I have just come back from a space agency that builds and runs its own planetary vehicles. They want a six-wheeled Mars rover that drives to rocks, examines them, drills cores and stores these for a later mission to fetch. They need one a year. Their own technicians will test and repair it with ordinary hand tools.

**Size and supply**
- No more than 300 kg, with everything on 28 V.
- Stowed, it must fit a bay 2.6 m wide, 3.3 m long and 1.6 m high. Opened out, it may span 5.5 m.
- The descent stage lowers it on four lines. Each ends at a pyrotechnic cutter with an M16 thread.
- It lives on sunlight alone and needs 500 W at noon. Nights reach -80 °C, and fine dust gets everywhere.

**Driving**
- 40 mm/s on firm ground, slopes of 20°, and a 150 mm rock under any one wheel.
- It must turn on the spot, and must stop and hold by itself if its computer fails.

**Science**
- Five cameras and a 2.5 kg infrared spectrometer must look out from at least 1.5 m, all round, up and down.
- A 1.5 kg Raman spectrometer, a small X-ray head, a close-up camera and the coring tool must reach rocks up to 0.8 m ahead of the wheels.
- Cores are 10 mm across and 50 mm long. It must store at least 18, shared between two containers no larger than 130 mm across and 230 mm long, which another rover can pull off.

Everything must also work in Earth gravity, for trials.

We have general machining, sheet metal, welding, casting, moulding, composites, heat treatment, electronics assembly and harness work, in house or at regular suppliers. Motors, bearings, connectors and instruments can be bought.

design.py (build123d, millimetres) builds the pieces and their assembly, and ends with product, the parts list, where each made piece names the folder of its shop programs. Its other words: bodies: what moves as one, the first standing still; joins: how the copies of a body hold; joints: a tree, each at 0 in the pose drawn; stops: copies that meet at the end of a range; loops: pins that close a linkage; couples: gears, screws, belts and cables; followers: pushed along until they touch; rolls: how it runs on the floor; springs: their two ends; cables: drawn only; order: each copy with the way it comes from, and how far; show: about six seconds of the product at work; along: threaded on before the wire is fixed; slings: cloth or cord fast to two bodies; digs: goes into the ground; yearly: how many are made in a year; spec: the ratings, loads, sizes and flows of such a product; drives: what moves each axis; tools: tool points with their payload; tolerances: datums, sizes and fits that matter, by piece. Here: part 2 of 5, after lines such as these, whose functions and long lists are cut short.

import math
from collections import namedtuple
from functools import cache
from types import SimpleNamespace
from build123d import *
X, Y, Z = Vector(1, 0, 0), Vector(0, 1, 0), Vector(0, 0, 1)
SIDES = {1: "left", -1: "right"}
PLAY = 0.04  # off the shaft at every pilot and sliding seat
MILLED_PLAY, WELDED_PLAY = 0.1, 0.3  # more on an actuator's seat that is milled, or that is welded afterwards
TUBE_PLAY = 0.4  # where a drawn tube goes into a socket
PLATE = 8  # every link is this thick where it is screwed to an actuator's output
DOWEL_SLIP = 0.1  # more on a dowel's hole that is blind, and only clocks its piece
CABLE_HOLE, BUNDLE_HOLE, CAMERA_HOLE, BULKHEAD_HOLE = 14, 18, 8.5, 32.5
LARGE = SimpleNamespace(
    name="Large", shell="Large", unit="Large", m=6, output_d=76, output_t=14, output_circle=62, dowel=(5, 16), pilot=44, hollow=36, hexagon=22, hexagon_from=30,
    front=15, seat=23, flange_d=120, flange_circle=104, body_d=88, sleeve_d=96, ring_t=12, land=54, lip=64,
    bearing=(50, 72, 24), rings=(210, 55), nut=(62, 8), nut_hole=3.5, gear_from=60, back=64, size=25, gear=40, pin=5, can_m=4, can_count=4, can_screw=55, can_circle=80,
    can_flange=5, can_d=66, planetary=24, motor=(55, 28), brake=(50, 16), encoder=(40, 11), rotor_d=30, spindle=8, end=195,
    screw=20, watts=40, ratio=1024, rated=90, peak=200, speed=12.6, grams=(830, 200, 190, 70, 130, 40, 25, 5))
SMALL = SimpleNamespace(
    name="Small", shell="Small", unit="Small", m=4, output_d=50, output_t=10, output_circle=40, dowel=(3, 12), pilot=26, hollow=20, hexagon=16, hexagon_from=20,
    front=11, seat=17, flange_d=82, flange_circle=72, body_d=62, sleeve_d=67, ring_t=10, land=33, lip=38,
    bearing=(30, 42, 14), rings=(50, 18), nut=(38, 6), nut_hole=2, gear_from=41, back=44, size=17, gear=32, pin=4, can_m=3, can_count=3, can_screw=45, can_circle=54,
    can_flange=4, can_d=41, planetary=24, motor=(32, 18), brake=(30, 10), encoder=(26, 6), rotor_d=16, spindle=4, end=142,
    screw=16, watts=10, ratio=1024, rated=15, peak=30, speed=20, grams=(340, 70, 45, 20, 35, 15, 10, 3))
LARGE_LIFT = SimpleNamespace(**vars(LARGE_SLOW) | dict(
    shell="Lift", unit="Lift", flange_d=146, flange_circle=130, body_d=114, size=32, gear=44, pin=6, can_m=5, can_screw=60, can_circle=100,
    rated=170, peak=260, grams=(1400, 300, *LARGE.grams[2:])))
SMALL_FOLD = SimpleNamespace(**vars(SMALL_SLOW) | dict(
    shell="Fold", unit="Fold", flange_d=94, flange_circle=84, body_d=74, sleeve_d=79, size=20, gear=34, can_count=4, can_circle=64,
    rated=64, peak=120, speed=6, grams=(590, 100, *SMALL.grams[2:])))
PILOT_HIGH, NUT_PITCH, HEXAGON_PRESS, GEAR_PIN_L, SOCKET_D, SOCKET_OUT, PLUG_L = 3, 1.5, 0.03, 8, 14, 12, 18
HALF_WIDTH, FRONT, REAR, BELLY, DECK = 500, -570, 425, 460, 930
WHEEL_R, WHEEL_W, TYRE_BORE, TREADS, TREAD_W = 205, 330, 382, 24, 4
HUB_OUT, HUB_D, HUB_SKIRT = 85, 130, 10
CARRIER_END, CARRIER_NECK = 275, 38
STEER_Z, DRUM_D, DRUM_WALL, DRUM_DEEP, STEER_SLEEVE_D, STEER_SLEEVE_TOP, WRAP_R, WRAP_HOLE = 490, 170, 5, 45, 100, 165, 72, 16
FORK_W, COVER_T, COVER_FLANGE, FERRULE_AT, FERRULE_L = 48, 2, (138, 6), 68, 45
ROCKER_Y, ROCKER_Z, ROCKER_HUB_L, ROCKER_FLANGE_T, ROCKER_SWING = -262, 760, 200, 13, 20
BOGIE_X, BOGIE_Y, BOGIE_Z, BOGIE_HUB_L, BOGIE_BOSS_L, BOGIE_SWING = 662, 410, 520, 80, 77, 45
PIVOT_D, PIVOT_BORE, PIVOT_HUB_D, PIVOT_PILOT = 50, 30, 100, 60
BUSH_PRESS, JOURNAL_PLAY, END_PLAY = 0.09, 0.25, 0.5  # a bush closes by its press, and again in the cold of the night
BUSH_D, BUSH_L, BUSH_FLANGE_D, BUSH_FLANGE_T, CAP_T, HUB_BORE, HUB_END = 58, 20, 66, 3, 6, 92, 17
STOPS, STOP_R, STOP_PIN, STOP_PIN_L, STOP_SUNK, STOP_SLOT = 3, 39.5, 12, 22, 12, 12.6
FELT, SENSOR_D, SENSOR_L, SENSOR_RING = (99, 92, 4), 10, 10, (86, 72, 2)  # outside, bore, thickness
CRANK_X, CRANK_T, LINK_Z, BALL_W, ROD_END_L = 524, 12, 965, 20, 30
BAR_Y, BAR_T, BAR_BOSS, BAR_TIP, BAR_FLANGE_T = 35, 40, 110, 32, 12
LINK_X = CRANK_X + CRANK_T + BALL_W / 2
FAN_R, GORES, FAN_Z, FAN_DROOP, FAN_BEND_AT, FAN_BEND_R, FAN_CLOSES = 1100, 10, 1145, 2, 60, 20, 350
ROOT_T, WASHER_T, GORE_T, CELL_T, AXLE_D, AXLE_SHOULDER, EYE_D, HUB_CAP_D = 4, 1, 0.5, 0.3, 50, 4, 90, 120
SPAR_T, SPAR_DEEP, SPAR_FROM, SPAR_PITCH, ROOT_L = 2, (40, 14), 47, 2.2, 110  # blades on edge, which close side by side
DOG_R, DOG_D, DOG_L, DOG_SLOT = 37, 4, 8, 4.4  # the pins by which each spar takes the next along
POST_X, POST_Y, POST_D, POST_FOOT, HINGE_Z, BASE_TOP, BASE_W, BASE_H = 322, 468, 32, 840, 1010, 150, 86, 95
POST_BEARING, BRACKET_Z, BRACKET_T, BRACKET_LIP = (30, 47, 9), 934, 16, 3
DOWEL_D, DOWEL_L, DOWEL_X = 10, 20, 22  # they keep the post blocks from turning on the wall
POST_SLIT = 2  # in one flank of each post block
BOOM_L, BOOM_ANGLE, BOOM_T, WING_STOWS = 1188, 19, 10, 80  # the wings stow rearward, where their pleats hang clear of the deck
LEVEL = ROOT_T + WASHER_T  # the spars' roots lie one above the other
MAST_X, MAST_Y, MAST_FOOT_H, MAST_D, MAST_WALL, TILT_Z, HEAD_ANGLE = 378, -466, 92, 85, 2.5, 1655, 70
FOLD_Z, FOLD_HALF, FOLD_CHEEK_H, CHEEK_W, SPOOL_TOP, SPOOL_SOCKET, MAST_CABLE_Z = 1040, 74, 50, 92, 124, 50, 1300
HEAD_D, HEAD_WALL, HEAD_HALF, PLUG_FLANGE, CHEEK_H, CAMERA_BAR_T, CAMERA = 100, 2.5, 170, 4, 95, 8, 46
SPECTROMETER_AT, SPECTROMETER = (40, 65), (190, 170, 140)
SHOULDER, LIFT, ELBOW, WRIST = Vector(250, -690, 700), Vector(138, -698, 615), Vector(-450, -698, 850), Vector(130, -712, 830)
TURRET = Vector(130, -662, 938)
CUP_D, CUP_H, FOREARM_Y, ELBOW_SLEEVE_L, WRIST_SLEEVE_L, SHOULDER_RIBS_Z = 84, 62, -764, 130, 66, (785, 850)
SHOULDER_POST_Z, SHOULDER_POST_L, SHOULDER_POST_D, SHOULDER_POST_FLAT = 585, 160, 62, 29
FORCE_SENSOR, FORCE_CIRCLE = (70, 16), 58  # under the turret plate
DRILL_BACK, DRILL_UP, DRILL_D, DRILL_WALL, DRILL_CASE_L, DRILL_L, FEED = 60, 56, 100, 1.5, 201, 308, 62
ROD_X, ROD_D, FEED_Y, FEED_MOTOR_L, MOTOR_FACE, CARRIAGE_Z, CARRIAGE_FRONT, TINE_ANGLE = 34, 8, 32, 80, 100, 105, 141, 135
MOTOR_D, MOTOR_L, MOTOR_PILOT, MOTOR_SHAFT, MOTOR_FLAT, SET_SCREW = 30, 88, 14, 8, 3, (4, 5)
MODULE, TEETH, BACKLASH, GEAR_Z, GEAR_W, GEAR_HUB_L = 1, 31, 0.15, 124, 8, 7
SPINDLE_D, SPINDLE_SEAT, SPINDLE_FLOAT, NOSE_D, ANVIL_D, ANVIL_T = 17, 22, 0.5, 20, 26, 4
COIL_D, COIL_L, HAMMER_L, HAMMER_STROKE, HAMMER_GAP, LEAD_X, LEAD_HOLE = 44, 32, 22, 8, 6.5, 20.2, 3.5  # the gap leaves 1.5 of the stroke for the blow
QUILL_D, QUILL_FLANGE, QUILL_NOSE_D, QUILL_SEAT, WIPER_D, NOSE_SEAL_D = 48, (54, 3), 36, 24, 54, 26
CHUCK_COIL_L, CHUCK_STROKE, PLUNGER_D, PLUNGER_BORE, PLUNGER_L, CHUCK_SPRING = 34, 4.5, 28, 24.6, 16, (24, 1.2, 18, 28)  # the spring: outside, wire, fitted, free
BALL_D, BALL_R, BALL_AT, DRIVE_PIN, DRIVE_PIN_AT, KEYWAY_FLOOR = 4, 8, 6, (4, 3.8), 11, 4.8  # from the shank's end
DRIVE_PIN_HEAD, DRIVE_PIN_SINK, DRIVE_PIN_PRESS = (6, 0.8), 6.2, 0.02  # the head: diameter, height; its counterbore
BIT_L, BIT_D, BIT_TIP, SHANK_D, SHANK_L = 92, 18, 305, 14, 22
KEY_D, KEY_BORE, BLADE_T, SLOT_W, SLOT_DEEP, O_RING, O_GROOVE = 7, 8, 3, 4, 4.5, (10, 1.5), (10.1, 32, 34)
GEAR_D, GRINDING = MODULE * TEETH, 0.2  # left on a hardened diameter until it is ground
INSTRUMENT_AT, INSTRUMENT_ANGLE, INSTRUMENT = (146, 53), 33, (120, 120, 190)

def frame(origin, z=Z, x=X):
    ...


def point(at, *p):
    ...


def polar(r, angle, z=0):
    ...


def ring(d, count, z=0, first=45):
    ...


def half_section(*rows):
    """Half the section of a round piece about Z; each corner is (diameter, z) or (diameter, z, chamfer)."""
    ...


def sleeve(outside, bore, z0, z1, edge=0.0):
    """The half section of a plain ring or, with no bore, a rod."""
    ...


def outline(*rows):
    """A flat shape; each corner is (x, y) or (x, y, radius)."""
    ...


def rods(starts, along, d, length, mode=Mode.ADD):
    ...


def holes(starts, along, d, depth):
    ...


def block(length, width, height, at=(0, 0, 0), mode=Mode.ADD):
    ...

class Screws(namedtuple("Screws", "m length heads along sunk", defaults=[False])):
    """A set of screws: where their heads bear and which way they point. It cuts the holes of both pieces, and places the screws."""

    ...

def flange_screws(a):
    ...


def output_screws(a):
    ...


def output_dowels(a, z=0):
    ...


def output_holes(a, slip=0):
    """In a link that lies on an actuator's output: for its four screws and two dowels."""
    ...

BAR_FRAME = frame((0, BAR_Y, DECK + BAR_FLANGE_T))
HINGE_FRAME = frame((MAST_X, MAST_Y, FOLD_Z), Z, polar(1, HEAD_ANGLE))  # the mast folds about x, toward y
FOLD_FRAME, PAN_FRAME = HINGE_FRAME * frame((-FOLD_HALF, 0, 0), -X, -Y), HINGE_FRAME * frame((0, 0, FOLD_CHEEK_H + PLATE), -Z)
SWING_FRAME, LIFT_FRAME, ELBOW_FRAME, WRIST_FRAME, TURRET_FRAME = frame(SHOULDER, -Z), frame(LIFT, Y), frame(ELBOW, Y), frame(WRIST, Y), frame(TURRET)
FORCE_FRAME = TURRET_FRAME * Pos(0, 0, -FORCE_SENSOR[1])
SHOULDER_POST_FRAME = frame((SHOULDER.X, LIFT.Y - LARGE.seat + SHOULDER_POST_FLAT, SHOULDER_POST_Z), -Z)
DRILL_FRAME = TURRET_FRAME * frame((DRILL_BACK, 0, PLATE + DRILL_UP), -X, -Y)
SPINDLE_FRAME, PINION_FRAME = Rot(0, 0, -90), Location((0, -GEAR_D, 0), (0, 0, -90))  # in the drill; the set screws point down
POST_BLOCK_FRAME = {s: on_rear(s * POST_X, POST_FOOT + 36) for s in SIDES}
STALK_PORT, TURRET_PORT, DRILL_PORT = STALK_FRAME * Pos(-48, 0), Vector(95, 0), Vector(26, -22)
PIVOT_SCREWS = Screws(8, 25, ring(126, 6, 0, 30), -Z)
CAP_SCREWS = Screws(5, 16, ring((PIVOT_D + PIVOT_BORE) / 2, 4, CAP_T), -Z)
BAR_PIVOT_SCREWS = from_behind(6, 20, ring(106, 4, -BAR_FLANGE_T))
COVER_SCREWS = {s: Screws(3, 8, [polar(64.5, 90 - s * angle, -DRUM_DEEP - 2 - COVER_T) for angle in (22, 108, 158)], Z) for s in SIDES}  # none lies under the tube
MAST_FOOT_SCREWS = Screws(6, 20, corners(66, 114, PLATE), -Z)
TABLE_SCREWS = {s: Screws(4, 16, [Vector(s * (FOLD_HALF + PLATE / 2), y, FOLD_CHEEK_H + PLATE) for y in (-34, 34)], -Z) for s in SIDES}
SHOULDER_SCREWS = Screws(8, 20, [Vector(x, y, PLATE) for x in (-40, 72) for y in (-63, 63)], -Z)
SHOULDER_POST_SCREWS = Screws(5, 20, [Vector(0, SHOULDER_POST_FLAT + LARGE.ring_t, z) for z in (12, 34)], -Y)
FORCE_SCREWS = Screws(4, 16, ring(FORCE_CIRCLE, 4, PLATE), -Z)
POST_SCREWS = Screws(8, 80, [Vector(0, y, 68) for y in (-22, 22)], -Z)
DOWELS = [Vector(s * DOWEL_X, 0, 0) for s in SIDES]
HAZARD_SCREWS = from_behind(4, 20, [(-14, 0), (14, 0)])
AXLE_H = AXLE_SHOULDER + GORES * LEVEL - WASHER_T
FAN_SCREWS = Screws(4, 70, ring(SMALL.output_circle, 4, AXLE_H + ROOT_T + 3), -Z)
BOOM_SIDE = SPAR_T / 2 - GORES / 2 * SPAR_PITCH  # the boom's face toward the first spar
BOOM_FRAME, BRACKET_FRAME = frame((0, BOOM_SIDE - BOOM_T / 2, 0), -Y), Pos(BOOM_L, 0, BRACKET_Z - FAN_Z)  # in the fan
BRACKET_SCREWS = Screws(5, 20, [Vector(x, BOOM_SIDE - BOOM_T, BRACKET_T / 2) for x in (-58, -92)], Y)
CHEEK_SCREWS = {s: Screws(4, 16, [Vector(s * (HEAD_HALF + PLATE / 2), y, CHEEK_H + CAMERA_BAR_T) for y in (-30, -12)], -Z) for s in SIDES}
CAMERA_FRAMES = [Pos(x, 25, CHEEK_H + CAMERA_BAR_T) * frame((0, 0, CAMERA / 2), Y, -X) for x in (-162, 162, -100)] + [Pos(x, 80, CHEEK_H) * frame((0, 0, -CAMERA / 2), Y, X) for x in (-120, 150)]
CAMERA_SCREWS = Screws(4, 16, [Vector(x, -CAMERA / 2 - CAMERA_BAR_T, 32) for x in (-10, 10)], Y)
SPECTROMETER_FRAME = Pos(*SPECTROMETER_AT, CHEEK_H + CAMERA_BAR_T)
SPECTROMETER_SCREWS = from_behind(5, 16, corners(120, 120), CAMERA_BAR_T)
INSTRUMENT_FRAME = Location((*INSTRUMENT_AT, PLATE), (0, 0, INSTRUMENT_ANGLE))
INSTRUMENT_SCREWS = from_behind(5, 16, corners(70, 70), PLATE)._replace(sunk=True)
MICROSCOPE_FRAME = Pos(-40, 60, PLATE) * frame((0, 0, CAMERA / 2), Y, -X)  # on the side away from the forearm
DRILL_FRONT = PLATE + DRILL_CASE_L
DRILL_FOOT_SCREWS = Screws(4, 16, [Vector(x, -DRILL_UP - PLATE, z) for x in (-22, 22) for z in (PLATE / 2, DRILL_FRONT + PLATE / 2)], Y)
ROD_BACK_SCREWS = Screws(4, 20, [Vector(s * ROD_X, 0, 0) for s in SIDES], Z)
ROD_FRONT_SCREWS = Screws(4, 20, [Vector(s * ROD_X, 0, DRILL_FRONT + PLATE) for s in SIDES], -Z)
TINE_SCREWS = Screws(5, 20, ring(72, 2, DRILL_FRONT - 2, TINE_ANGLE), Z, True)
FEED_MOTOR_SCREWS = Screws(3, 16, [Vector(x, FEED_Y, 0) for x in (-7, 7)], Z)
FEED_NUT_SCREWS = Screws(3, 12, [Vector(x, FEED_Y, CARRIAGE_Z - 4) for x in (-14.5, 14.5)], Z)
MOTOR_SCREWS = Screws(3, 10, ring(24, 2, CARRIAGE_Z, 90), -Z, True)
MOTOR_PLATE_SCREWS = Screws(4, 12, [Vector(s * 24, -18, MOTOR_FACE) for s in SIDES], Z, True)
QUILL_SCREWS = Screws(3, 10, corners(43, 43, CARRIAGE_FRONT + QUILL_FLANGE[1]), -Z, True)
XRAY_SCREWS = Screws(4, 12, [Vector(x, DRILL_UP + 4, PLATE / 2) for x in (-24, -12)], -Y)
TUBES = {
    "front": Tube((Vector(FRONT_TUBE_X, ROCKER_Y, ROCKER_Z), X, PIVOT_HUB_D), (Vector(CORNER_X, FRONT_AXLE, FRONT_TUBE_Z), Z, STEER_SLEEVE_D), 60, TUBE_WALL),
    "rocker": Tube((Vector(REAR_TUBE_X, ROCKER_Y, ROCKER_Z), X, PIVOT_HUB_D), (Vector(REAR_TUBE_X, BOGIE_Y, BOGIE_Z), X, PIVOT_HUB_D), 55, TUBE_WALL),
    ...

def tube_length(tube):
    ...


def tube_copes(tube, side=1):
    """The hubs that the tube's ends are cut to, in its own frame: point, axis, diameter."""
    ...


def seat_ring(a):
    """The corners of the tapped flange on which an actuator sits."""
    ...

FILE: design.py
# ---------------------------------------------------------------- steering and suspension

def make_steering_sleeve(covers=True):
    """Holds an actuator upright. The cable winds in the drum below, under two half covers or, at the shoulder, under a brim."""
    brim, bore, neck, (flange, deep) = -DRUM_DEEP - 2, LARGE.body_d + WELDED_PLAY, LARGE.flange_d, COVER_FLANGE
    rim = [(neck, brim + deep), (flange, brim + deep, 0.5), (flange, brim, 0.5), (neck, brim), (neck, brim - 4)] if covers else [(neck, brim), (DRUM_D, brim, 0.5), (DRUM_D, brim - 4, 1), (neck + 8, brim - 4)]
    with BuildPart() as p:
        revolve(half_section((bore, -LARGE.seat, 0.5), (neck, -LARGE.seat, 0.5), *rim, (STEER_SLEEVE_D, brim - 22), (STEER_SLEEVE_D, -STEER_SLEEVE_TOP, 2), (bore, -STEER_SLEEVE_TOP, 0.5)), Axis.Z)
        flange_screws(LARGE).tap()
        holes([(0, WRAP_R, brim + deep)], -Z, WRAP_HOLE, deep + 4)
        for screws in COVER_SCREWS.values() if covers else ():
            screws.tap_through()
    return p.part


def make_wrap_cover():
    """Half a ring; the other half is the same, turned over. They go on once the cable is wound in."""
    with BuildPart() as p:
        with BuildSketch():
            Circle(DRUM_D / 2)
            Circle(LARGE.flange_d / 2 + 0.3, mode=Mode.SUBTRACT)
            with Locations((0.2, 0)):
                Rectangle(DRUM_D, DRUM_D, align=(Align.MAX, Align.CENTER), mode=Mode.SUBTRACT)
            with Locations((0, WRAP_R)):
                Circle(4, mode=Mode.SUBTRACT)
        extrude(amount=COVER_T / 2, both=True)
        COVER_SCREWS[1].placed(Pos(0, 0, DRUM_DEEP + 2 + COVER_T / 2)).clear()
    return p.part


def make_steering_drum():
    with BuildPart() as p:
        revolve(half_section((LARGE.pilot, PLATE, 0.5), (DRUM_D, PLATE, 2), (DRUM_D, -DRUM_DEEP, 0.5), (DRUM_D - 2 * DRUM_WALL, -DRUM_DEEP, 0.5), (DRUM_D - 2 * DRUM_WALL, 0), (LARGE.pilot, 0, 0.5)), Axis.Z)
        output_holes(LARGE)
        holes([polar(WRAP_R, 0)], Z, WRAP_HOLE, PLATE)
    return p.part


def make_steering_fork():
    """The curved bracket from the drum down to the hub: x runs inward from the steering axis, y up from the axle."""
    foot, under, over = CARRIER_END - HUB_OUT, STEER_Z - WHEEL_R - PLATE + 4, STEER_Z - WHEEL_R + DRUM_DEEP - 4
    with BuildPart() as p:
        extrude(outline((78, under), (165, under, 60), (216, 232, 60), (218, 130, 80), (foot, 50, 60), (foot, -28, 4), (222, -28, 14), (272, 128, 20), (290, 162, 12), (350, 162, 14),
                        (350, 268, 14), (272, 276, 20), (195, over, 90), (78, over)), FORK_W / 2, both=True)
        holes([(0, under - 1, 0)], Y, DRUM_D, DRUM_DEEP + 10)
        for face in (1, -1):
            with BuildSketch(Plane.XY.offset(face * FORK_W / 2)):
                for a, b, w in (((116, 303.5), (172, 303.5), 31), ((211, 283), (240, 254), 40), ((248, 200), (246, 148), 44), ((234, 102), (215, 50), 31)):
                    SlotArc(Edge.make_line(a, b), w)
                with Locations((310, 217)):
                    RectangleRounded(64, 88, 10)
            extrude(amount=-face * (FORK_W / 2 - 3), mode=Mode.SUBTRACT)
        holes([(foot, 0, 0)], X, SOCKET_D + 1, 60)
    return p.part


def make_tube(name, side=1):
    tube = TUBES[name]
    with BuildPart() as p:
        rods([(0, 0, 0)], X, tube.d, tube_length(tube))
        holes([(0, 0, 0)], X, tube.d - 2 * tube.wall, tube_length(tube))
        for centre, axis, d in tube_copes(tube):
            holes([centre - axis * d], axis, d, 2 * d)
        if side < 0:
            mirror(about=Plane.XZ, mode=Mode.REPLACE)
    return p.part


def journal(hub_length):
    """The corners of a pivot from its thrust face to its end, and back into its bore. It is anodised against galling, and runs in silver-plated bushes, in vacuum grease between two seals."""
    end = hub_length + 2 * BUSH_FLANGE_T + END_PLAY
    return (PIVOT_D - JOURNAL_PLAY, 0), (PIVOT_D - JOURNAL_PLAY, end, 1), (PIVOT_BORE, end, 0.5)


def cap_frame(hub_length):
    return Pos(0, 0, hub_length + 2 * BUSH_FLANGE_T + END_PLAY)


STOP_PINS = ring(2 * STOP_R, STOPS, 0, 0)


def make_rocker_pivot():
    back = -ROCKER_FLANGE_T
    with BuildPart() as p:
        revolve(half_section((150, back, 0.5), (150, 0, 1), *journal(ROCKER_HUB_L), (PIVOT_BORE, back - 5, 1), (PIVOT_PILOT - PLAY, back - 5, 1), (PIVOT_PILOT - PLAY, back)), Axis.Z)
        PIVOT_SCREWS.clear(ROCKER_FLANGE_T)
        CAP_SCREWS.placed(cap_frame(ROCKER_HUB_L)).tap()
        holes(STOP_PINS, -Z, STOP_PIN, ROCKER_FLANGE_T)
    return p.part


def make_bogie_pivot():
    with BuildPart() as p:
        revolve(half_section((PIVOT_HUB_D, -BOGIE_BOSS_L, 1), (PIVOT_HUB_D, 0, 1), *journal(BOGIE_HUB_L), (PIVOT_BORE, -HUB_END), (PIVOT_HUB_D - 11, -HUB_END),
                             (PIVOT_HUB_D - 11, -BOGIE_BOSS_L, 1)), Axis.Z)
        CAP_SCREWS.placed(cap_frame(BOGIE_HUB_L)).tap()
        holes(STOP_PINS, -Z, STOP_PIN, STOP_SUNK)
    return p.part


def make_bar_pivot():
    with BuildPart() as p:
        revolve(half_section((126, -BAR_FLANGE_T, 0.5), (126, 0, 1), *journal(BAR_T), (PIVOT_BORE, -BAR_FLANGE_T, 0.5)), Axis.Z)
        CAP_SCREWS.placed(cap_frame(BAR_T)).tap()
        BAR_PIVOT_SCREWS.tap_through()
        holes([(0, STOP_R, 0)], -Z, SENSOR_D + 0.1, BAR_FLANGE_T)
    return p.part


def make_pivot_hub(length, swing, bore=HUB_BORE):
    """The stop pins run in the curved slots of its inner face."""
    end, reach = BUSH_FLANGE_T + length, swing - math.degrees((STOP_SLOT - STOP_PIN) / 2 / STOP_R)
    shoulder = [(d, end - HUB_END - 1) for d in (HUB_BORE, bore)] if bore < HUB_BORE else []
    with BuildPart() as p:
        revolve(half_section((BUSH_D, BUSH_FLANGE_T, 1), (PIVOT_HUB_D, BUSH_FLANGE_T, 1), (PIVOT_HUB_D, end - 2), (HUB_BORE, end - 2, 0.5), *shoulder, (bore, BUSH_FLANGE_T + HUB_END),
                             (BUSH_D, BUSH_FLANGE_T + HUB_END)), Axis.Z)
        with BuildSketch(Plane.XY.offset(BUSH_FLANGE_T)):
            with PolarLocations(0, STOPS):
                SlotArc(Edge.make_three_point_arc(polar(STOP_R, -reach), polar(STOP_R, 0), polar(STOP_R, reach)), STOP_SLOT)
        extrude(amount=8, dir=Z, mode=Mode.SUBTRACT)
    return p.part


def make_hub_plug():
    """Closes a pivot's hub and takes its outer bush."""
    with BuildPart() as p:
        revolve(half_section((BUSH_D, 0, 1), (PIVOT_HUB_D, 0, 1), (PIVOT_HUB_D, -2), (HUB_BORE - 0.1, -2), (HUB_BORE - 0.1, -HUB_END, 1), (BUSH_D, -HUB_END)), Axis.Z)
    return p.part


def make_pivot_bush():
    with BuildPart() as p:
        revolve(half_section((PIVOT_D, 0, 0.5), (BUSH_FLANGE_D, 0, 0.3), (BUSH_FLANGE_D, BUSH_FLANGE_T, 0.3), (BUSH_D + BUSH_PRESS, BUSH_FLANGE_T), (BUSH_D + BUSH_PRESS, BUSH_L, 0.8), (PIVOT_D, BUSH_L, 0.5)), Axis.Z)
    return p.part


def make_pivot_cap(bogie):
    """A bogie's cap lets the cables out and holds the angle sensor."""
    bore, edge = (20, (1,)) if bogie else (0, ())
    with BuildPart() as p:
        revolve(half_section((bore, CAP_T, *edge), (PIVOT_HUB_D, CAP_T, 2), (PIVOT_HUB_D, 0, 0.5), (PIVOT_BORE - 0.2, 0), (PIVOT_BORE - 0.2, -3, 0.5), (bore, -3, *edge)), Axis.Z)
        CAP_SCREWS.clear(CAP_T)
        if bogie:
            holes([(STOP_R, 0, 0)], Z, SENSOR_D + 0.1, CAP_T)
    return p.part


def make_rocker_collar():
    """The thick root of the rocker's rear tube."""
    bore = TUBES["rocker"].d + TUBE_PLAY
    with BuildPart() as p:
        revolve(half_section((bore, 0, 0.5), (bore + 8, 0), (bore + 8, 70), (84, 76), (84, 104), (bore + 12, 110), (bore + 6, 150), (bore, 150, 0.5)), Axis.Z)
    return p.part


def make_ferrule(tube):
    """Thickens a tube where it leaves its hub."""
    bore = TUBES[tube].d + TUBE_PLAY
    with BuildPart() as p:
        revolve(half_section((bore, 0, 0.5), (bore + 5, 0, 1), (bore + 5, FERRULE_L, 1), (bore, FERRULE_L, 0.5)), Axis.Z)
    return p.part


def make_lock_lug():
    """Eye for a launch lock's pin."""
    with BuildPart() as p:
        extrude(outline((-22, 0), (22, 0), (11, 42, 9), (-11, 42, 9)), 4, both=True)
        holes([(0, 28, -4)], Z, 10, 8)
    return p.part


CRANK_SCREW = Screws(8, 30, [Vector(LINK_Z - ROCKER_Z, 0, CRANK_T + BALL_W)], -Z)
BAR_SCREWS = Screws(8, 30, [Vector(s * LINK_X, 0, LINK_Z + BALL_W / 2 - BAR_FRAME.position.Z) for s in SIDES], -Z)


def make_crank():
    top = LINK_Z - ROCKER_Z + 17
    with BuildPart() as p:
        extrude(outline((36, -32), (top, -17, 15), (top, 17, 15), (36, 32)), CRANK_T)
        holes([(0, 0, 0)], Z, PIVOT_HUB_D, CRANK_T)
        CRANK_SCREW.tap_through()
    return p.part


def make_crank_rib():
    """Braces the crank on its hub: x runs up the crank, y along the hub."""
    foot = PIVOT_HUB_D / 2
    with BuildPart() as p:
        extrude(outline((foot, 0), (foot + 115, 0), (foot + 115, 6, 3), (foot + 8, 48, 5), (foot, 48)), 2, both=True)
    return p.part


def make_differential_bar():
    tip, step = LINK_X + BAR_TIP / 2, LINK_Z - BALL_W / 2 - BAR_FRAME.position.Z
    half = lambda x: BAR_BOSS / 2 - 6 - (BAR_BOSS - 12 - BAR_TIP) / 2 * x / tip
    with BuildPart() as p:
        extrude(Pos(0, 0, BUSH_FLANGE_T) * outline((0, -half(0)), (tip, -half(tip), 12), (tip, half(tip), 12), (0, half(0)), (-tip, half(tip), 12), (-tip, -half(tip), 12)), BAR_T)
        rods([(0, 0, BUSH_FLANGE_T)], Z, BAR_BOSS, BAR_T)
        fillet([e for e in p.edges().filter_by(Axis.Z) if abs(e.center().X) < BAR_BOSS / 2 and abs(e.center().Y) > 1], 20)
        holes([(0, 0, 0)], Z, BUSH_D, 2 * BAR_T)
        for s in SIDES:
            block(80, 60, BAR_T, (s * (LINK_X + 14), 0, step), Mode.SUBTRACT)
            for a, b in ((62, 200), (206, 350), (356, 500)):
                extrude(outline(*[(s * x, j * (half(x) - 4), 9) for x, j in ((a, -1), (b, -1), (b, 1), (a, 1))]), BAR_T, mode=Mode.SUBTRACT)
        BAR_SCREWS.tap_through()
    return p.part


LINK_L = BAR_Y - ROCKER_Y - 2 * ROD_END_L


def make_differential_link():
    with BuildPart() as p:
        rods([(0, 0, 0)], Z, 16, LINK_L)
        Screws(8, 14, [Vector(0, 0, 0)], Z).tap()
        Screws(8, 14, [Vector(0, 0, LINK_L)], -Z).tap()
    return p.part


def make_rod_end():
    """Spherical rod end M8 with its locknut: the shank runs along x."""
    with BuildPart() as p:
        rods([(0, 0, -4.5)], Z, 26, 9)
        rods([(10, 0, 0)], X, 8, ROD_END_L + 4)
        with BuildSketch(Plane.YZ.offset(ROD_END_L - 5)):
            RegularPolygon(6.5, 6, major_radius=False)
        extrude(amount=5)
        Sphere(8.03, mode=Mode.SUBTRACT)
    return p.part


def make_rod_end_ball():
    with BuildPart() as p:
        Sphere(8)
        rods([(0, 0, -BALL_W / 2)], Z, 11, BALL_W)
        holes([(0, 0, -BALL_W / 2)], Z, 8.1, BALL_W)
    return p.part


# ---------------------------------------------------------------- solar arrays

def make_array_post():
    """The wing turns on two bearings: the actuator's on top, and a second one under the post's shoulder."""
    foot, shoulder, (seat, _, width) = HINGE_Z - POST_FOOT, HINGE_Z - BRACKET_Z - BRACKET_T + BRACKET_LIP, POST_BEARING
    with BuildPart() as p:
        revolve(half_section((0, PILOT_HIGH + 0.5), (SMALL.pilot, PILOT_HIGH + 0.5), (SMALL.pilot, 0, 0.5), (SMALL.output_d + 4, 0, 0.5), (SMALL.output_d + 4, PLATE, 0.5), (POST_D, PLATE),
                             (POST_D, shoulder), (seat + 0.01, shoulder), (seat + 0.01, shoulder + width + 1), (seat - PLAY, shoulder + width + 2), (seat - PLAY, foot, 1), (0, foot)), Axis.Z)
        output_holes(SMALL)
        POST_SCREWS.placed(POST_BLOCK_FRAME[1]).seen_from(frame((POST_X, POST_Y, HINGE_Z), -Z)).clear()
    return p.part


def make_wing_bracket():
    """Screwed to the boom's apron once its bearing sits on the post."""
    with BuildPart() as p:
        extrude(outline((-105, BOOM_SIDE), (0, BOOM_SIDE), (0, 24), (-105, BOOM_SIDE + 16, 4)), BRACKET_T)
        rods([(0, 0, 0)], Z, 60, BRACKET_T)
        fillet([e for e in p.edges().filter_by(Axis.Z) if -35 < e.center().X < 0], 7)
        holes([(0, 0, 0)], Z, POST_BEARING[1] - 0.01, BRACKET_T - BRACKET_LIP)
        holes([(0, 0, 0)], Z, POST_BEARING[1] - 4, BRACKET_T)
        BRACKET_SCREWS.tap()
    return p.part


def make_post_block(slit=True):
    """Slit along one flank, so that the two screws which pass through the post also draw the bore shut on it."""
    with BuildPart() as p:
        extrude(Plane.XZ * outline((-34, 0), (34, 0), (22, 68, 10), (-22, 68, 10)), 36, both=True)
        holes([(0, -36, POST_Y - REAR)], Y, POST_BEARING[0], 72)
        if slit:
            block(POST_BEARING[0], 72, POST_SLIT, (POST_BEARING[0] / 2, 0, POST_Y - REAR - POST_SLIT / 2), Mode.SUBTRACT)
        POST_SCREWS.clear()
        holes(DOWELS, Z, DOWEL_D, DOWEL_L / 2 + 1)
    return p.part


def make_array_base(squared=True):
    bore, neck, turned = SMALL.body_d + WELDED_PLAY, BASE_H - BASE_TOP, 118
    with BuildPart() as p:
        revolve(half_section((bore, -SMALL.seat, 0.5), (SMALL.flange_d, -SMALL.seat, 0.5), (SMALL.flange_d, neck), (turned, neck), (turned, -BASE_TOP),
                             (SOCKET_D + 2, -BASE_TOP), (SOCKET_D + 2, 4 - BASE_TOP), (bore, 4 - BASE_TOP)), Axis.Z)
        if squared:
            with BuildSketch():
                RectangleRounded(BASE_W, BASE_W, 6)
            extrude(amount=-BASE_TOP, mode=Mode.INTERSECT)
        flange_screws(SMALL).tap()
    return p.part


RING_FLAT, BOOM_END = 35.5, BOOM_L - BASE_W / 2


def make_fan_ring(flat=True):
    with BuildPart() as p:
        revolve(sleeve(SMALL.flange_d, SMALL.body_d + WELDED_PLAY, -SMALL.seat, -SMALL.seat - 45, 0.5), Axis.Z)
        if flat:
            block(20, SMALL.flange_d, 45, (RING_FLAT + 10, 0, -SMALL.seat - 45), Mode.SUBTRACT)
        flange_screws(SMALL).tap()
    return p.part


def droop(r):
    return -max(r - FAN_BEND_AT, 0) * math.tan(math.radians(FAN_DROOP))


def spar_level(k):
    """The underside of a spar's root; the boom counts as spar 0."""
    return AXLE_SHOULDER + (k - 1) * LEVEL


def spar_offset(k):
    """How far a blade stands beside the hub's axis."""
    return (k - GORES / 2) * SPAR_PITCH


def make_boom():
    """The fixed panel's web: x runs from the hub to the base, y up from the fan's output face. The hole by the hub takes the launch lock's pin."""
    top, apron = lambda x: (x, spar_level(0) + ROOT_T + droop(x)), BRACKET_Z - FAN_Z
    with BuildPart() as p:
        extrude(outline((RING_FLAT, -58), (BOOM_END - 150, -96, 80), (BOOM_END - 65, apron, 4), (BOOM_END, apron), top(BOOM_END), top(FAN_BEND_AT + 5), (51, -21, 3), (RING_FLAT, -21)), BOOM_T / 2, both=True)
        holes([(70, -36, -BOOM_T)], Z, 10, 2 * BOOM_T)
        with BuildSketch(Plane.XY.offset(-BOOM_T)):
            for x in range(110, 1000, 150):
                SlotArc(Edge.make_line((x, -27 - 0.0345 * (x - 41)), (x + 100, -27 - 0.0345 * (x + 59))), 36)
        extrude(amount=2 * BOOM_T, dir=Z, mode=Mode.SUBTRACT)
        BRACKET_SCREWS.placed(BRACKET_FRAME).seen_from(BOOM_FRAME).clear()
    return p.part


def dog_angle(k):
    """The pins stand by turns on either side of the eye, clear of their own root's slot."""
    return 120 if k % 2 else 240


def root_plan(k):
    """The tab lies wholly on the side of the lower spars, so that the higher ones close up to its blade. The pin below runs in the slot, and has play once its gore is taut."""
    edge, first = spar_offset(k) + SPAR_T / 2, dog_angle(k - 1) - 360 / GORES
    last = first + FAN_CLOSES / GORES
    with BuildSketch() as sketch:
        add(outline((20, edge), (ROOT_L, edge), (ROOT_L, edge - 10, 3), (20, edge - 30)))
        Circle(EYE_D / 2)
        Circle(AXLE_D / 2, mode=Mode.SUBTRACT)
        if k > 1:
            SlotArc(Edge.make_three_point_arc(*[polar(DOG_R, angle) for angle in (first, (first + last) / 2, last)]), DOG_SLOT, mode=Mode.SUBTRACT)
    return sketch.sketch


PANEL_L, PANEL_TIP = BOOM_END - 2, 62


def panel_plan(length=PANEL_L):
    with BuildSketch() as sketch:
        add(outline((0, -13), (length, -PANEL_TIP / 2, 3), (length, PANEL_TIP / 2, 3), (0, 13)))
        Circle(EYE_D / 2)
        Circle(SMALL.pilot / 2, mode=Mode.SUBTRACT)
    return sketch.sketch


def bend_down(plan, far):
    """A flat plate with an eye, bent down a little beside the hub so that the open fan is a shallow cone."""
    extrude(Plane.XZ * outline((-EYE_D, 0), (FAN_BEND_AT, 0, FAN_BEND_R), (far, droop(far)), (far, droop(far) + ROOT_T), (FAN_BEND_AT, ROOT_T, FAN_BEND_R + ROOT_T), (-EYE_D, ROOT_T)), EYE_D, both=True)
    extrude(plan, 60, both=True, mode=Mode.INTERSECT)


def make_spar_root(k):
    with BuildPart() as p:
        bend_down(root_plan(k), ROOT_L + 20)
        if k < GORES:
            holes([polar(DOG_R, dog_angle(k))], Z, DOG_D, ROOT_T)
    return p.part


def make_spar():
    """x runs outward and y up; its root's tab lies in the step."""
    step_, top = ROOT_L + 0.2, lambda x, under=0: (x, ROOT_T + droop(x) - under)
    with BuildPart() as p:
        extrude(outline((SPAR_FROM, 0), (FAN_BEND_AT, 0), top(step_, ROOT_T), top(step_), top(FAN_R), top(FAN_R, SPAR_DEEP[1]), (*top(SPAR_FROM, SPAR_DEEP[0]), 5)), SPAR_T / 2, both=True)
    return p.part


def make_moving_panel():
    with BuildPart() as p:
        bend_down(panel_plan(), PANEL_L + 20)
        FAN_SCREWS.placed(Pos(0, 0, -AXLE_H)).clear()
    return p.part


CATCH_T, CATCH_Z = 10, AXLE_H + ROOT_T / 2 + droop(BOOM_END - 6)

def make_panel_catch():
    """The open fan's stop: the moving panel's tip runs into its jaws, where the brake keeps it."""
    stop, gap = PANEL_TIP / 2 + 0.5, ROOT_T / 2 + 0.6
    jaw = [(14, 16, 1), (14, 13, 1), (stop - 6, gap), (stop, gap)]
    with BuildPart() as p:
        extrude(outline((stop + 8, 16, 3), *jaw, *[(x, -y, *r) for x, y, *r in jaw[:0:-1]], (14, -30, 3), (stop + 8, -30, 3)), CATCH_T)
    return p.part


def make_spar_washer():
    """Picked for thickness, so that the stack of roots turns freely under the moving panel."""
    return make_ring(2 * DOG_R - 6, AXLE_D + 0.4, WASHER_T)


def make_fan_axle():
    shoulder = 2 * DOG_R - 4
    with BuildPart() as p:
        revolve(half_section((SMALL.pilot, 0, 0.5), (shoulder, 0, 0.5), (shoulder, AXLE_SHOULDER - 0.1, 0.5), (AXLE_D - 0.3, AXLE_SHOULDER - 0.1), (AXLE_D - 0.3, AXLE_H, 0.5), (SMALL.pilot, AXLE_H, 0.5)), Axis.Z)
        FAN_SCREWS.clear()
        holes(output_dowels(SMALL), Z, SMALL.dowel[0] + DOWEL_SLIP, PLATE)
    return p.part


def make_hub_cap():
    top = AXLE_H + ROOT_T + 3
    with BuildPart() as p:
        revolve(half_section((0, top), (HUB_CAP_D - 40, top), (HUB_CAP_D, top - 1.8), (HUB_CAP_D, top - 3), (SMALL.pilot - 0.2, top - 3), (SMALL.pilot - 0.2, top - 12, 1), (0, top - 12)), Axis.Z)
        FAN_SCREWS.clear(4)
    return p.part


HALF_GORE, GORE_CLIMB = math.radians(180 / GORES), 0.34
GORE_TILT = math.atan(math.tan(math.radians(FAN_DROOP)) / math.cos(HALF_GORE))
GORE_IN, GORE_OUT, GORE_SPREAD = (FAN_BEND_AT + 8) * math.cos(HALF_GORE), (FAN_R - 1) * math.cos(HALF_GORE), math.tan(HALF_GORE) * math.cos(GORE_TILT)


def make_gore():
    """Mesh between two spars, creased so that it folds down between them; x is the fold."""
    with BuildPart() as p:
        extrude(outline(*[(x, j * x * GORE_SPREAD) for x, j in ((GORE_IN, -1), (GORE_OUT, -1), (GORE_OUT, 1), (GORE_IN, 1))]), GORE_T)
    return p.part


def make_cell_sheet():
    """Strings of cells for half a gore, clear of the fold, of the spar and of its root."""
    margin, fold, inner = 8.5, 2, ROOT_L + 5
    with BuildPart() as p:
        extrude(outline((inner, fold), (GORE_OUT - 2, fold), (GORE_OUT - 2, (GORE_OUT - 2) * GORE_SPREAD - margin + 3), (inner, inner * GORE_SPREAD - margin)), CELL_T / 2, both=True)
    return p.part


# ---------------------------------------------------------------- mast

def make_mast_foot(coped=True):
    with BuildPart() as p:
        revolve(half_section((104, 0, 0.5), (150, 0, 0.5), (150, PLATE, 1), (116, PLATE), (116, 30), (72, 75), (72, MAST_FOOT_H), (60, MAST_FOOT_H), (60, 72), (104, 27)), Axis.Z)
        if coped:
            holes([(-FOLD_HALF, 0, FOLD_Z - DECK)], X, SMALL_FOLD.sleeve_d, 2 * FOLD_HALF)
        MAST_FOOT_SCREWS.clear(PLATE)
    return p.part


def make_fold_barrel():
    """Lies across the foot and holds the actuator that raises the mast; its stub carries the far cheek's bearing."""
    a, cheek, stub = SMALL_FOLD, -2 * FOLD_HALF, TILT_BEARING[0] + 0.01
    with BuildPart() as p:
        revolve(half_section(*seat_ring(a), (a.sleeve_d, cheek + 1, 1), (23, cheek + 1), (23, cheek), (stub, cheek), (stub, cheek - PLATE, 0.5), (SOCKET_D + 1, cheek - PLATE),
                             (SOCKET_D + 1, -a.end - 1), (a.body_d + WELDED_PLAY, -a.end - 1)), Axis.Z)
        flange_screws(a).tap_through()
    return p.part


def make_mast_table():
    """Joins the hinge's cheeks; the pan actuator stands on it, output down."""
    with BuildPart() as p:
        with BuildSketch():
            RectangleRounded(2 * (FOLD_HALF + PLATE), CHEEK_W, 3)
        extrude(amount=PLATE)
        holes([(0, 0, 0)], Z, SMALL.pilot, PLATE)
        output_holes(SMALL)
        for screws in TABLE_SCREWS.values():
            screws.placed(HINGE_FRAME).seen_from(PAN_FRAME).clear()
    return p.part


def make_mast_spool():
    """Seat of the pan actuator and socket for the mast tube; z is down. The cables wind round it under the brim."""
    seat, top, bore = -SMALL.seat, -SPOOL_TOP, SMALL.body_d + MILLED_PLAY
    with BuildPart() as p:
        revolve(half_section((bore, seat, 0.5), (MAST_D + 11, seat, 1), (MAST_D + 11, top + 50), (146, top + 38), (146, top + 32, 1), (MAST_D + 15, top + 22), (MAST_D + 9, top),
                             (MAST_D + TUBE_PLAY, top, 1), (MAST_D + TUBE_PLAY, top + SPOOL_SOCKET), (MAST_D - 5, top + SPOOL_SOCKET), (MAST_D - 5, seat - 20), (bore, seat - 20)), Axis.Z)
        flange_screws(SMALL).tap()
    return p.part


def make_mast_tube():
    """The cables go in above the pan actuator's plug."""
    with BuildPart() as p:
        add(make_tube("mast"))
        holes([(TILT_Z - MAST_CABLE_Z, 0, 0)], Z, 22, MAST_D)
    return p.part


HEAD_ENDS = (-HEAD_HALF + 6 + PLUG_FLANGE, HEAD_HALF - SMALL.seat - PLUG_FLANGE)


def make_head_drum():
    with BuildPart() as p:
        revolve(sleeve(HEAD_D, HEAD_D - 2 * HEAD_WALL, *HEAD_ENDS), Axis.Z)
        holes([(0, 0, 0)], -Y, 20, HEAD_D)
    return p.part


def make_tilt_plug():
    fit, top = HEAD_D - 2 * HEAD_WALL - TUBE_PLAY, -SMALL.seat
    with BuildPart() as p:
        revolve(half_section((SMALL.body_d, top, 0.5), (HEAD_D, top, 1), (HEAD_D, top - PLUG_FLANGE), (fit, top - PLUG_FLANGE), (fit, top - 15, 1), (SMALL.body_d, top - 15, 0.5)), Axis.Z)
        flange_screws(SMALL).tap_through()
    return p.part


TILT_BEARING = (20, 32, 7)


def make_idle_plug():
    """Its hollow stub carries the far cheek's bearing and lets the head's cable out."""
    fit = HEAD_D - 2 * HEAD_WALL - TUBE_PLAY
    with BuildPart() as p:
        revolve(half_section((12, 48, 0.5), (19.5, 48, 1), (19.5, 10), (TILT_BEARING[0] + 0.01, 8), (TILT_BEARING[0] + 0.01, 0), (23, 0), (23, -6), (HEAD_D, -6, 1), (HEAD_D, -6 - PLUG_FLANGE), (fit, -6 - PLUG_FLANGE), (fit, -21, 1),
                             (fit - 8, -21, 0.5), (fit - 8, -12), (12, -12, 0.5)), Axis.Z)
    return p.part


def make_cheek(driven, height, screws):
    """z runs outward along the axis, y up; the idle one takes a 6804 bearing."""
    r = CHEEK_W / 2
    with BuildPart() as p:
        extrude(outline((-r, -r, r - 1), (r, -r, r - 1), (r, height), (-r, height)), PLATE)
        holes([(0, 0, 0)], Z, SMALL.pilot if driven else TILT_BEARING[1] - 3, PLATE)
        if driven:
            output_holes(SMALL)
        else:
            holes([(0, 0, 0)], Z, TILT_BEARING[1] - 0.01, TILT_BEARING[2])
        screws.tap()
    return p.part


def make_head_cheek(s):
    return make_cheek(s > 0, CHEEK_H, CHEEK_SCREWS[s].seen_from(frame((s * HEAD_HALF, 0, 0), X * s, Y * s)))


def make_fold_cheek(s):
    return make_cheek(s < 0, FOLD_CHEEK_H, TABLE_SCREWS[s].seen_from(frame((s * FOLD_HALF, 0, 0), X * s, Y * s)))


def make_camera_bar():
    end = HEAD_HALF + 16
    with BuildPart() as p:
        extrude(Pos(0, 0, CHEEK_H) * outline((-end, -46, 6), (end, -46, 6), (end, 142, 20), (-end + 30, 142, 20), (-end, 80, 20)), CAMERA_BAR_T)
        with BuildSketch(Plane.XY.offset(CHEEK_H)):
            with Locations(SPECTROMETER_AT):
                RectangleRounded(96, 110, 15)
        extrude(amount=CAMERA_BAR_T, mode=Mode.SUBTRACT)
        for screws in (*CHEEK_SCREWS.values(), SPECTROMETER_SCREWS.placed(SPECTROMETER_FRAME), *[CAMERA_SCREWS.placed(f) for f in CAMERA_FRAMES]):
            screws.clear()
    return p.part


def make_camera():
    """z is its line of sight; it is screwed down by its back or by its -y side."""
    with BuildPart() as p:
        block(CAMERA, CAMERA, CAMERA)
        fillet(p.edges().filter_by(Axis.Z), 3)
        revolve(half_section((0, CAMERA), (24, CAMERA), (24, CAMERA + 12), (30, CAMERA + 22), (26, CAMERA + 22), (18, CAMERA + 14), (0, CAMERA + 14)), Axis.Z)
        HAZARD_SCREWS.tap()
        CAMERA_SCREWS.tap()
    return p.part


def make_spectrometer():
    with BuildPart() as p:
        block(*SPECTROMETER)
        chamfer(p.edges(), 1.5)
        holes([(0, SPECTROMETER[1] / 2, SPECTROMETER[2] / 2)], -Y, 70, 12)
        SPECTROMETER_SCREWS.tap()
    return p.part


def make_sun_baffle():
    with BuildPart() as p:
        revolve(half_section((50, 0), (72, 0, 0.5), (72, 5), (24, 62), (16, 62, 0.5), (16, 36), (50, 6)), Axis.Z)
    return p.part


# ---------------------------------------------------------------- arm

def make_shoulder_plate():
    with BuildPart() as p:
        with BuildSketch():
            RectangleRounded(184, 160, 10)
        extrude(amount=PLATE)
        SHOULDER_SCREWS.clear()
    return p.part


def make_shoulder_rib():
    """About the swing axis."""
    wall = FRONT - PLATE - SHOULDER.Y
    with BuildPart() as p:
        extrude(outline((58, wall), (222, wall), (222, wall - 18, 10), tuple(polar(56, -35))[:2], (0, 0), tuple(polar(56, 100))[:2]), 6)
        holes([(0, 0, 0)], Z, STEER_SLEEVE_D, 6)
        holes([(92, 62, 0)], Z, 50, 6)
    return p.part


def make_shoulder_yoke():
    """Hangs under the shoulder's drum and carries the lift actuator; y is down."""
    a = LARGE_LIFT
    top, axis, face, r = LIFT.Z - SHOULDER.Z + PLATE, SHOULDER.X - LIFT.X, -a.seat - a.ring_t, a.flange_d / 2 + 3
    with BuildPart() as p:
        extrude(Pos(0, 0, face) * outline((-r, r, r - 1), (axis + 40, r, 25), (axis + 62, top + 18, 10), (axis + 62, top), (-r, top, r - 1)), a.ring_t)
        holes([(0, 0, face)], Z, a.body_d + WELDED_PLAY, a.ring_t)
        flange_screws(a).tap_through()
        SHOULDER_POST_SCREWS.placed(SHOULDER_POST_FRAME).seen_from(LIFT_FRAME).clear()
    return p.part


def make_shoulder_post(flat=True):
    """Post by which the shoulder is locked down for launch. It is screwed on last, since it stands under the drum's screws."""
    d, bore = SHOULDER_POST_D, 44
    with BuildPart() as p:
        revolve(half_section((bore, 0, 0.5), (d, 0, 1), (d, SHOULDER_POST_L - 22), (d - 10, SHOULDER_POST_L - 14), (d - 10, SHOULDER_POST_L, 2),
                             (12, SHOULDER_POST_L), (12, SHOULDER_POST_L - 25), (bore, SHOULDER_POST_L - 25)), Axis.Z)
        if flat:
            block(d, 10, 50, (0, SHOULDER_POST_FLAT + 5, 0), Mode.SUBTRACT)
            SHOULDER_POST_SCREWS.tap_through()
    return p.part


def make_arm_cup():
    with BuildPart() as p:
        revolve(half_section((LARGE.pilot, 0, 0.5), (CUP_D, 0, 1), (CUP_D, CUP_H, 1), (CUP_D - 8, CUP_H, 0.5), (CUP_D - 8, PLATE), (LARGE.pilot, PLATE, 0.5)), Axis.Z)
        output_holes(LARGE)
    return p.part


def make_arm_sleeve(a, length):
    with BuildPart() as p:
        revolve(half_section(*seat_ring(a), (a.sleeve_d, -a.seat - length, 1), (a.body_d + WELDED_PLAY, -a.seat - length, 0.5)), Axis.Z)
        flange_screws(a).tap_through()
    return p.part


def make_cable_tray():
    """Carries the flat cable along an arm link."""
    with BuildPart() as p:
        with BuildSketch():
            RectangleRounded(470, 40, 6)
        extrude(amount=2)
    return p.part


def make_cable_saddle():
    """Goes over the stack of flat cables once it is laid."""
    with BuildPart() as p:
        extrude(outline((-18, 0), (-8, 0), (-8, 12, 2), (8, 12, 2), (8, 0), (18, 0), (18, 4), (11, 4, 2), (11, 15, 4), (-11, 15, 4), (-11, 4, 2), (-18, 4)), 6, both=True)
    return p.part


def make_elbow_rest():
    """Foot by which the elbow is locked down for launch."""
    with BuildPart() as p:
        revolve(half_section((0, 0), (14, 0), (14, 48), (34, 52), (74, 62), (74, 70, 2), (0, 70)), Axis.Z)
    return p.part


def make_wrist_bracket():
    """An angle from the wrist's output to the turret's actuator, about the turret axis."""
    back, axis, under = WRIST.Y - TURRET.Y, WRIST.Z - FORCE_FRAME.position.Z, -SMALL.seat - SMALL.ring_t
    with BuildPart() as p:
        extrude(Plane.YZ * outline((back, axis - 32), (back + PLATE, axis - 32), (back + PLATE, under, 11), (42, under), (42, -SMALL.seat), (back, -SMALL.seat)), 40, both=True)
        extrude(outline((-40, back), (40, back), (40, 42, 16), (-40, 42, 16)), axis - 32, mode=Mode.INTERSECT)
        holes([(0, 0, -SMALL.seat)], -Z, SMALL.body_d + MILLED_PLAY, SMALL.ring_t)
        holes([(0, back, axis)], Y, SMALL.pilot, PLATE)
        flange_screws(SMALL).tap_through()
        output_screws(SMALL).placed(WRIST_FRAME).seen_from(FORCE_FRAME).clear(PLATE)
        holes([Vector(q.X, back, axis) for q in output_dowels(SMALL)], Y, SMALL.dowel[0], PLATE)
    return p.part


def make_force_sensor():
    """Its inner flange is screwed to the turret's actuator, its outer ring to the turret plate. It tells the tines' preload, the weight on the bit and each docking force."""
    d, top = FORCE_SENSOR
    with BuildPart() as p:
        revolve(half_section((0, PILOT_HIGH + 0.5), (SMALL.pilot, PILOT_HIGH + 0.5), (SMALL.pilot, 0, 0.5), (d, 0, 0.5), (d, top, 0.5), (SMALL.pilot - PLAY, top), (SMALL.pilot - PLAY, top + PILOT_HIGH, 0.5),
                             (0, top + PILOT_HIGH)), Axis.Z)
        output_holes(SMALL, DOWEL_SLIP)
        holes(output_screws(SMALL).heads, Z, 8, top)
        FORCE_SCREWS.placed(Pos(0, 0, top)).tap()
    return p.part


def make_turret_plate():
    nose = DRILL_BACK - DRILL_FRONT - PLATE - 2
    with BuildPart() as p:
        extrude(outline((nose, -31, 5), (85, -31, 20), (146, -20, 20), (218, 34, 15), (164, 122, 15), (74, 68, 15), (55, 34, 12), (-10, 34, 12),
                        (-10, 108, 10), (-70, 108, 10), (-70, 31, 12), (nose, 31, 5)), PLATE)
        holes([(0, 0, 0)], Z, SMALL.pilot, PLATE)
        holes([TURRET_PORT], Z, BUNDLE_HOLE, PLATE)
        with BuildSketch():
            with Locations((-92, 0)):
                SlotOverall(96, 34)
            with Locations(INSTRUMENT_AT):
                Circle(30)
        extrude(amount=PLATE, mode=Mode.SUBTRACT)
        for screws in (FORCE_SCREWS, INSTRUMENT_SCREWS.placed(INSTRUMENT_FRAME), CAMERA_SCREWS.placed(MICROSCOPE_FRAME), DRILL_FOOT_SCREWS.placed(DRILL_FRAME).seen_from(TURRET_FRAME)):
            screws.clear()
    return p.part


def make_raman_spectrometer():
    with BuildPart() as p:
        block(*INSTRUMENT)
        chamfer(p.edges(), 2)
        holes([(INSTRUMENT[0] / 2, 0, 60)], -X, 40, 10)
        rods([(0, -INSTRUMENT[1] / 2, 110)], -Y, 36, 8)
        INSTRUMENT_SCREWS.tap()
    return p.part


def make_xray_spectrometer():
    with BuildPart() as p:
        block(76, 4, 14, (8, DRILL_UP + 2, -3))
        rods([(-7, DRILL_UP + 19, PLATE / 2)], X, 34, 80)
        holes([(73, DRILL_UP + 19, PLATE / 2)], -X, 24, 6)
        XRAY_SCREWS.clear(4)
    return p.part


# ---------------------------------------------------------------- drill: z runs toward the bit

def make_drill_plate(front):
    z, r = DRILL_FRONT if front else 0, DRILL_D / 2 + 6
    with BuildPart() as p:
        extrude(Pos(0, 0, z) * outline((-31, -DRILL_UP), (31, -DRILL_UP), (r, -22, 25), (r, 24, 25), (31, DRILL_UP), (-31, DRILL_UP), (-r, 24, 25), (-r, -22, 25)), PLATE)
        rods([(0, 0, z - 2 if front else PLATE)], Z, DRILL_D - 2 * DRILL_WALL - 0.3, 2)
        DRILL_FOOT_SCREWS.tap()
        if front:
            holes([(0, 0, z - 2)], Z, QUILL_D + 1, PLATE + 2)
            holes([(0, 0, z - 2)], Z, WIPER_D, WIPER[0] - WIPER[1])
            holes([(0, FEED_Y, z - 2)], Z, 8.1, PLATE)
            ROD_FRONT_SCREWS.clear()
            TINE_SCREWS.clear()
        else:
            holes([DRILL_PORT], Z, BUNDLE_HOLE, PLATE + 2)
            ROD_BACK_SCREWS.clear()
            FEED_MOTOR_SCREWS.clear()
            XRAY_SCREWS.tap()
    return p.part


def make_drill_case():
    with BuildPart() as p:
        revolve(sleeve(DRILL_D, DRILL_D - 2 * DRILL_WALL, PLATE, DRILL_FRONT), Axis.Z)
    return p.part


def make_guide_rod():
    with BuildPart() as p:
        rods([(0, 0, PLATE + 2)], Z, ROD_D, DRILL_CASE_L - 4)
        for screws in (ROD_BACK_SCREWS, ROD_FRONT_SCREWS):
            screws.placed(Pos(-ROD_X, 0)).tap()
    return p.part


FEED_STOPS = {"Back": (PLATE + 2, CARRIAGE_Z), "Front": (CARRIAGE_FRONT + FEED, DRILL_FRONT - 2)}
GEAR_POCKET, ANVIL, SHANK_END = GEAR_Z + GEAR_W + 1, CARRIAGE_FRONT + 2 + HAMMER_L + HAMMER_GAP, BIT_TIP - BIT_L
GEAR_SCREW_Z, KEY_SCREW_Z, DIMPLE_R, KEY_SEAT = GEAR_Z - GEAR_HUB_L / 2, CARRIAGE_Z + 5, SPINDLE_D / 2 - 1.5, GEAR_Z - GEAR_HUB_L + 0.5
NOSE, BALL_Z, CHUCK_COIL = SHANK_END + SHANK_L, SHANK_END + BALL_AT, CARRIAGE_FRONT + COIL_L
SPRING_SEAT, SLEEVE_FRONT = CHUCK_COIL + 6, BALL_Z + CHUCK_STROKE + 3
PLUNGER_BACK = SPRING_SEAT + CHUCK_SPRING[2]
WIPER, NOSE_SEAL = (DRILL_FRONT + 1.5, DRILL_FRONT - 2), (NOSE - 1, NOSE - 4)  # front, back
DRILL_POINT = math.tan(math.radians(31))  # the depth of a twist drill's point, for each mm of its radius


def make_feed_stop(start, end):
    """Stands on a guide rod against the end plate."""
    with BuildPart() as p:
        revolve(sleeve(12, ROD_D + 0.1, start, end), Axis.Z)
    return p.part


def make_carriage():
    length = CARRIAGE_FRONT - CARRIAGE_Z
    with BuildPart() as p:
        extrude(Pos(0, 0, CARRIAGE_Z) * outline((-44, -10, 6), (-22, -32, 8), (22, -32, 8), (44, -10, 6), (44, 10, 6), (16, 44, 6), (-16, 44, 6), (-44, 10, 6)), length)
        with BuildSketch(Plane.XY.offset(CARRIAGE_Z)):
            with Locations((0, -GEAR_D / 2)):
                SlotCenterToCenter(GEAR_D, GEAR_D + 4, rotation=90)
        extrude(amount=GEAR_POCKET - CARRIAGE_Z, mode=Mode.SUBTRACT)
        holes([(0, 0, CARRIAGE_Z)], Z, SPINDLE_SEAT, length)
        holes([(s * ROD_X, 0, CARRIAGE_Z) for s in SIDES], Z, 12, length)
        holes([(0, FEED_Y, CARRIAGE_Z)], Z, 15, length)
        holes([(LEAD_X, 0, CARRIAGE_Z)], Z, LEAD_HOLE, length)
        for screws in (FEED_NUT_SCREWS, MOTOR_PLATE_SCREWS, QUILL_SCREWS):
            screws.tap()
    return p.part


def make_motor_plate():
    with BuildPart() as p:
        extrude(Pos(0, 0, MOTOR_FACE) * outline((-22, 18, 6), (-27, 4, 6), (-27, -6, 6), (-34, -22, 6), (-15, -45, 6), (15, -45, 6), (34, -22, 6), (27, -6, 6), (27, 4, 6), (22, 18, 6)), CARRIAGE_Z - MOTOR_FACE, Z)
        for at in (SPINDLE_FRAME, PINION_FRAME):
            holes([point(at, 0, 0, MOTOR_FACE)], Z, MOTOR_PILOT, CARRIAGE_Z - MOTOR_FACE)
            MOTOR_SCREWS.placed(at).clear()
        holes([(LEAD_X, 0, MOTOR_FACE)], Z, LEAD_HOLE, CARRIAGE_Z - MOTOR_FACE)
        MOTOR_PLATE_SCREWS.clear()
    return p.part


def make_guide_bush():
    with BuildPart() as p:
        revolve(sleeve(12.05, ROD_D + 0.1, CARRIAGE_Z, CARRIAGE_FRONT, 0.4), Axis.Z)
    return p.part


def make_spindle_bush():
    """The bit's thrust bears on its flange; a blow drives the spindle off it, into its float."""
    back, bore, tight = GEAR_Z + GEAR_W + SPINDLE_FLOAT, SPINDLE_D + 0.1, SPINDLE_SEAT + 0.06
    with BuildPart() as p:
        revolve(half_section((bore, back, 0.3), (tight, back, 0.4), (tight, CARRIAGE_FRONT), (26, CARRIAGE_FRONT), (26, CARRIAGE_FRONT + 2), (bore, CARRIAGE_FRONT + 2, 0.3)), Axis.Z)
    return p.part


def pointed_holes(r, z, d):
    """Two drilled holes that face each other along y, with their points at that radius."""
    for s in SIDES:
        with Locations(Plane(origin=(0, s * r, z), z_dir=Y * s)):
            Cone(0, d / 2, d / 2 * DRILL_POINT, align=(Align.CENTER, Align.CENTER, Align.MIN), mode=Mode.SUBTRACT)
        holes([(0, s * (r + d / 2 * DRILL_POINT), z)], Y * s, d, 6)


BALL_HOLE, DIMPLE = (BALL_R - 2.2, BALL_D + 0.1), (BALL_R - 2.4, 5)  # radius of the point, diameter
DRIVE_PIN_SEAT = Vector(KEYWAY_FLOOR + 0.1 + DRIVE_PIN[1], 0, SHANK_END + DRIVE_PIN_AT)


def make_spindle(finished=True):
    """The hammer strikes its collar. Its nose takes the bit's shank one way only, by a drive pin, and two balls lock it there; the holes' points keep them from falling in."""
    back, shoulder, floor, spare = GEAR_Z - GEAR_HUB_L, CARRIAGE_FRONT + 2, SHANK_END - 0.5, GRINDING * (not finished)
    d, nose, socket = SPINDLE_D + spare, NOSE_D + spare, SHANK_D - spare
    with BuildPart() as p:
        revolve(half_section((11, back), (d, back, 0.6), (d, shoulder), (NOSE_D, shoulder), (NOSE_D, ANVIL), (ANVIL_D, ANVIL, 0.3), (ANVIL_D, ANVIL + ANVIL_T, 0.3), (nose, ANVIL + ANVIL_T), (nose, NOSE, 0.6),
                             (socket, NOSE, 1), (socket, floor), (KEY_BORE, floor), (KEY_BORE, KEY_SEAT + 10), (11, KEY_SEAT + 10)), Axis.Z)
        if finished:
            pointed_holes(BALL_HOLE[0], BALL_Z, BALL_HOLE[1])
            holes([DRIVE_PIN_SEAT], -X, *DRIVE_PIN)
            holes([DRIVE_PIN_SEAT], X, DRIVE_PIN_SINK, NOSE_D)
            holes([(DIMPLE_R, 0, GEAR_SCREW_Z)], X, SET_SCREW[0] + 0.1, SPINDLE_D)
    return p.part


def make_drive_pin(finished=True):
    """Pressed into the spindle's nose. Its head keeps it out of the empty socket, and lies sunk under the chuck sleeve's land and the nose bush, which keep it in."""
    d, length, (head, high) = DRIVE_PIN[0] + DRIVE_PIN_PRESS + GRINDING * (not finished), DRIVE_PIN[1], DRIVE_PIN_HEAD
    with BuildPart() as p:
        revolve(half_section((0, -length), (d, -length, 0.3 + GRINDING / 2 * (not finished)), (d, 0), (head, 0), (head, high, 0.1), (0, high)), Axis.Z)
    return p.part


def make_quill(squared=True):
    """Encloses hammer and chuck, carries the spindle's front bush, and slides through the wiper in the front plate. Its nose passes between stored bits."""
    flange, step_, coils, turned = CARRIAGE_FRONT + QUILL_FLANGE[1], SHANK_END - 1, CHUCK_COIL + CHUCK_COIL_L, 72
    with BuildPart() as p:
        revolve(half_section((COIL_D, CARRIAGE_FRONT, 0.5), (turned, CARRIAGE_FRONT), (turned, flange), (QUILL_D, flange), (QUILL_D, step_, 1), (QUILL_NOSE_D, step_), (QUILL_NOSE_D, NOSE_SEAL[0], 1.5),
                             (NOSE_SEAL_D, NOSE_SEAL[0], 0.3), (NOSE_SEAL_D, NOSE_SEAL[1]), (QUILL_SEAT, NOSE_SEAL[1]), (QUILL_SEAT, SLEEVE_FRONT), (PLUNGER_D + 0.4, SLEEVE_FRONT),
                             (PLUNGER_D + 0.4, coils), (COIL_D, coils)), Axis.Z)
        if squared:
            with BuildSketch():
                RectangleRounded(QUILL_FLANGE[0], QUILL_FLANGE[0], 6)
            extrude(amount=NOSE, mode=Mode.INTERSECT)
            QUILL_SCREWS.clear(QUILL_FLANGE[1])
    return p.part
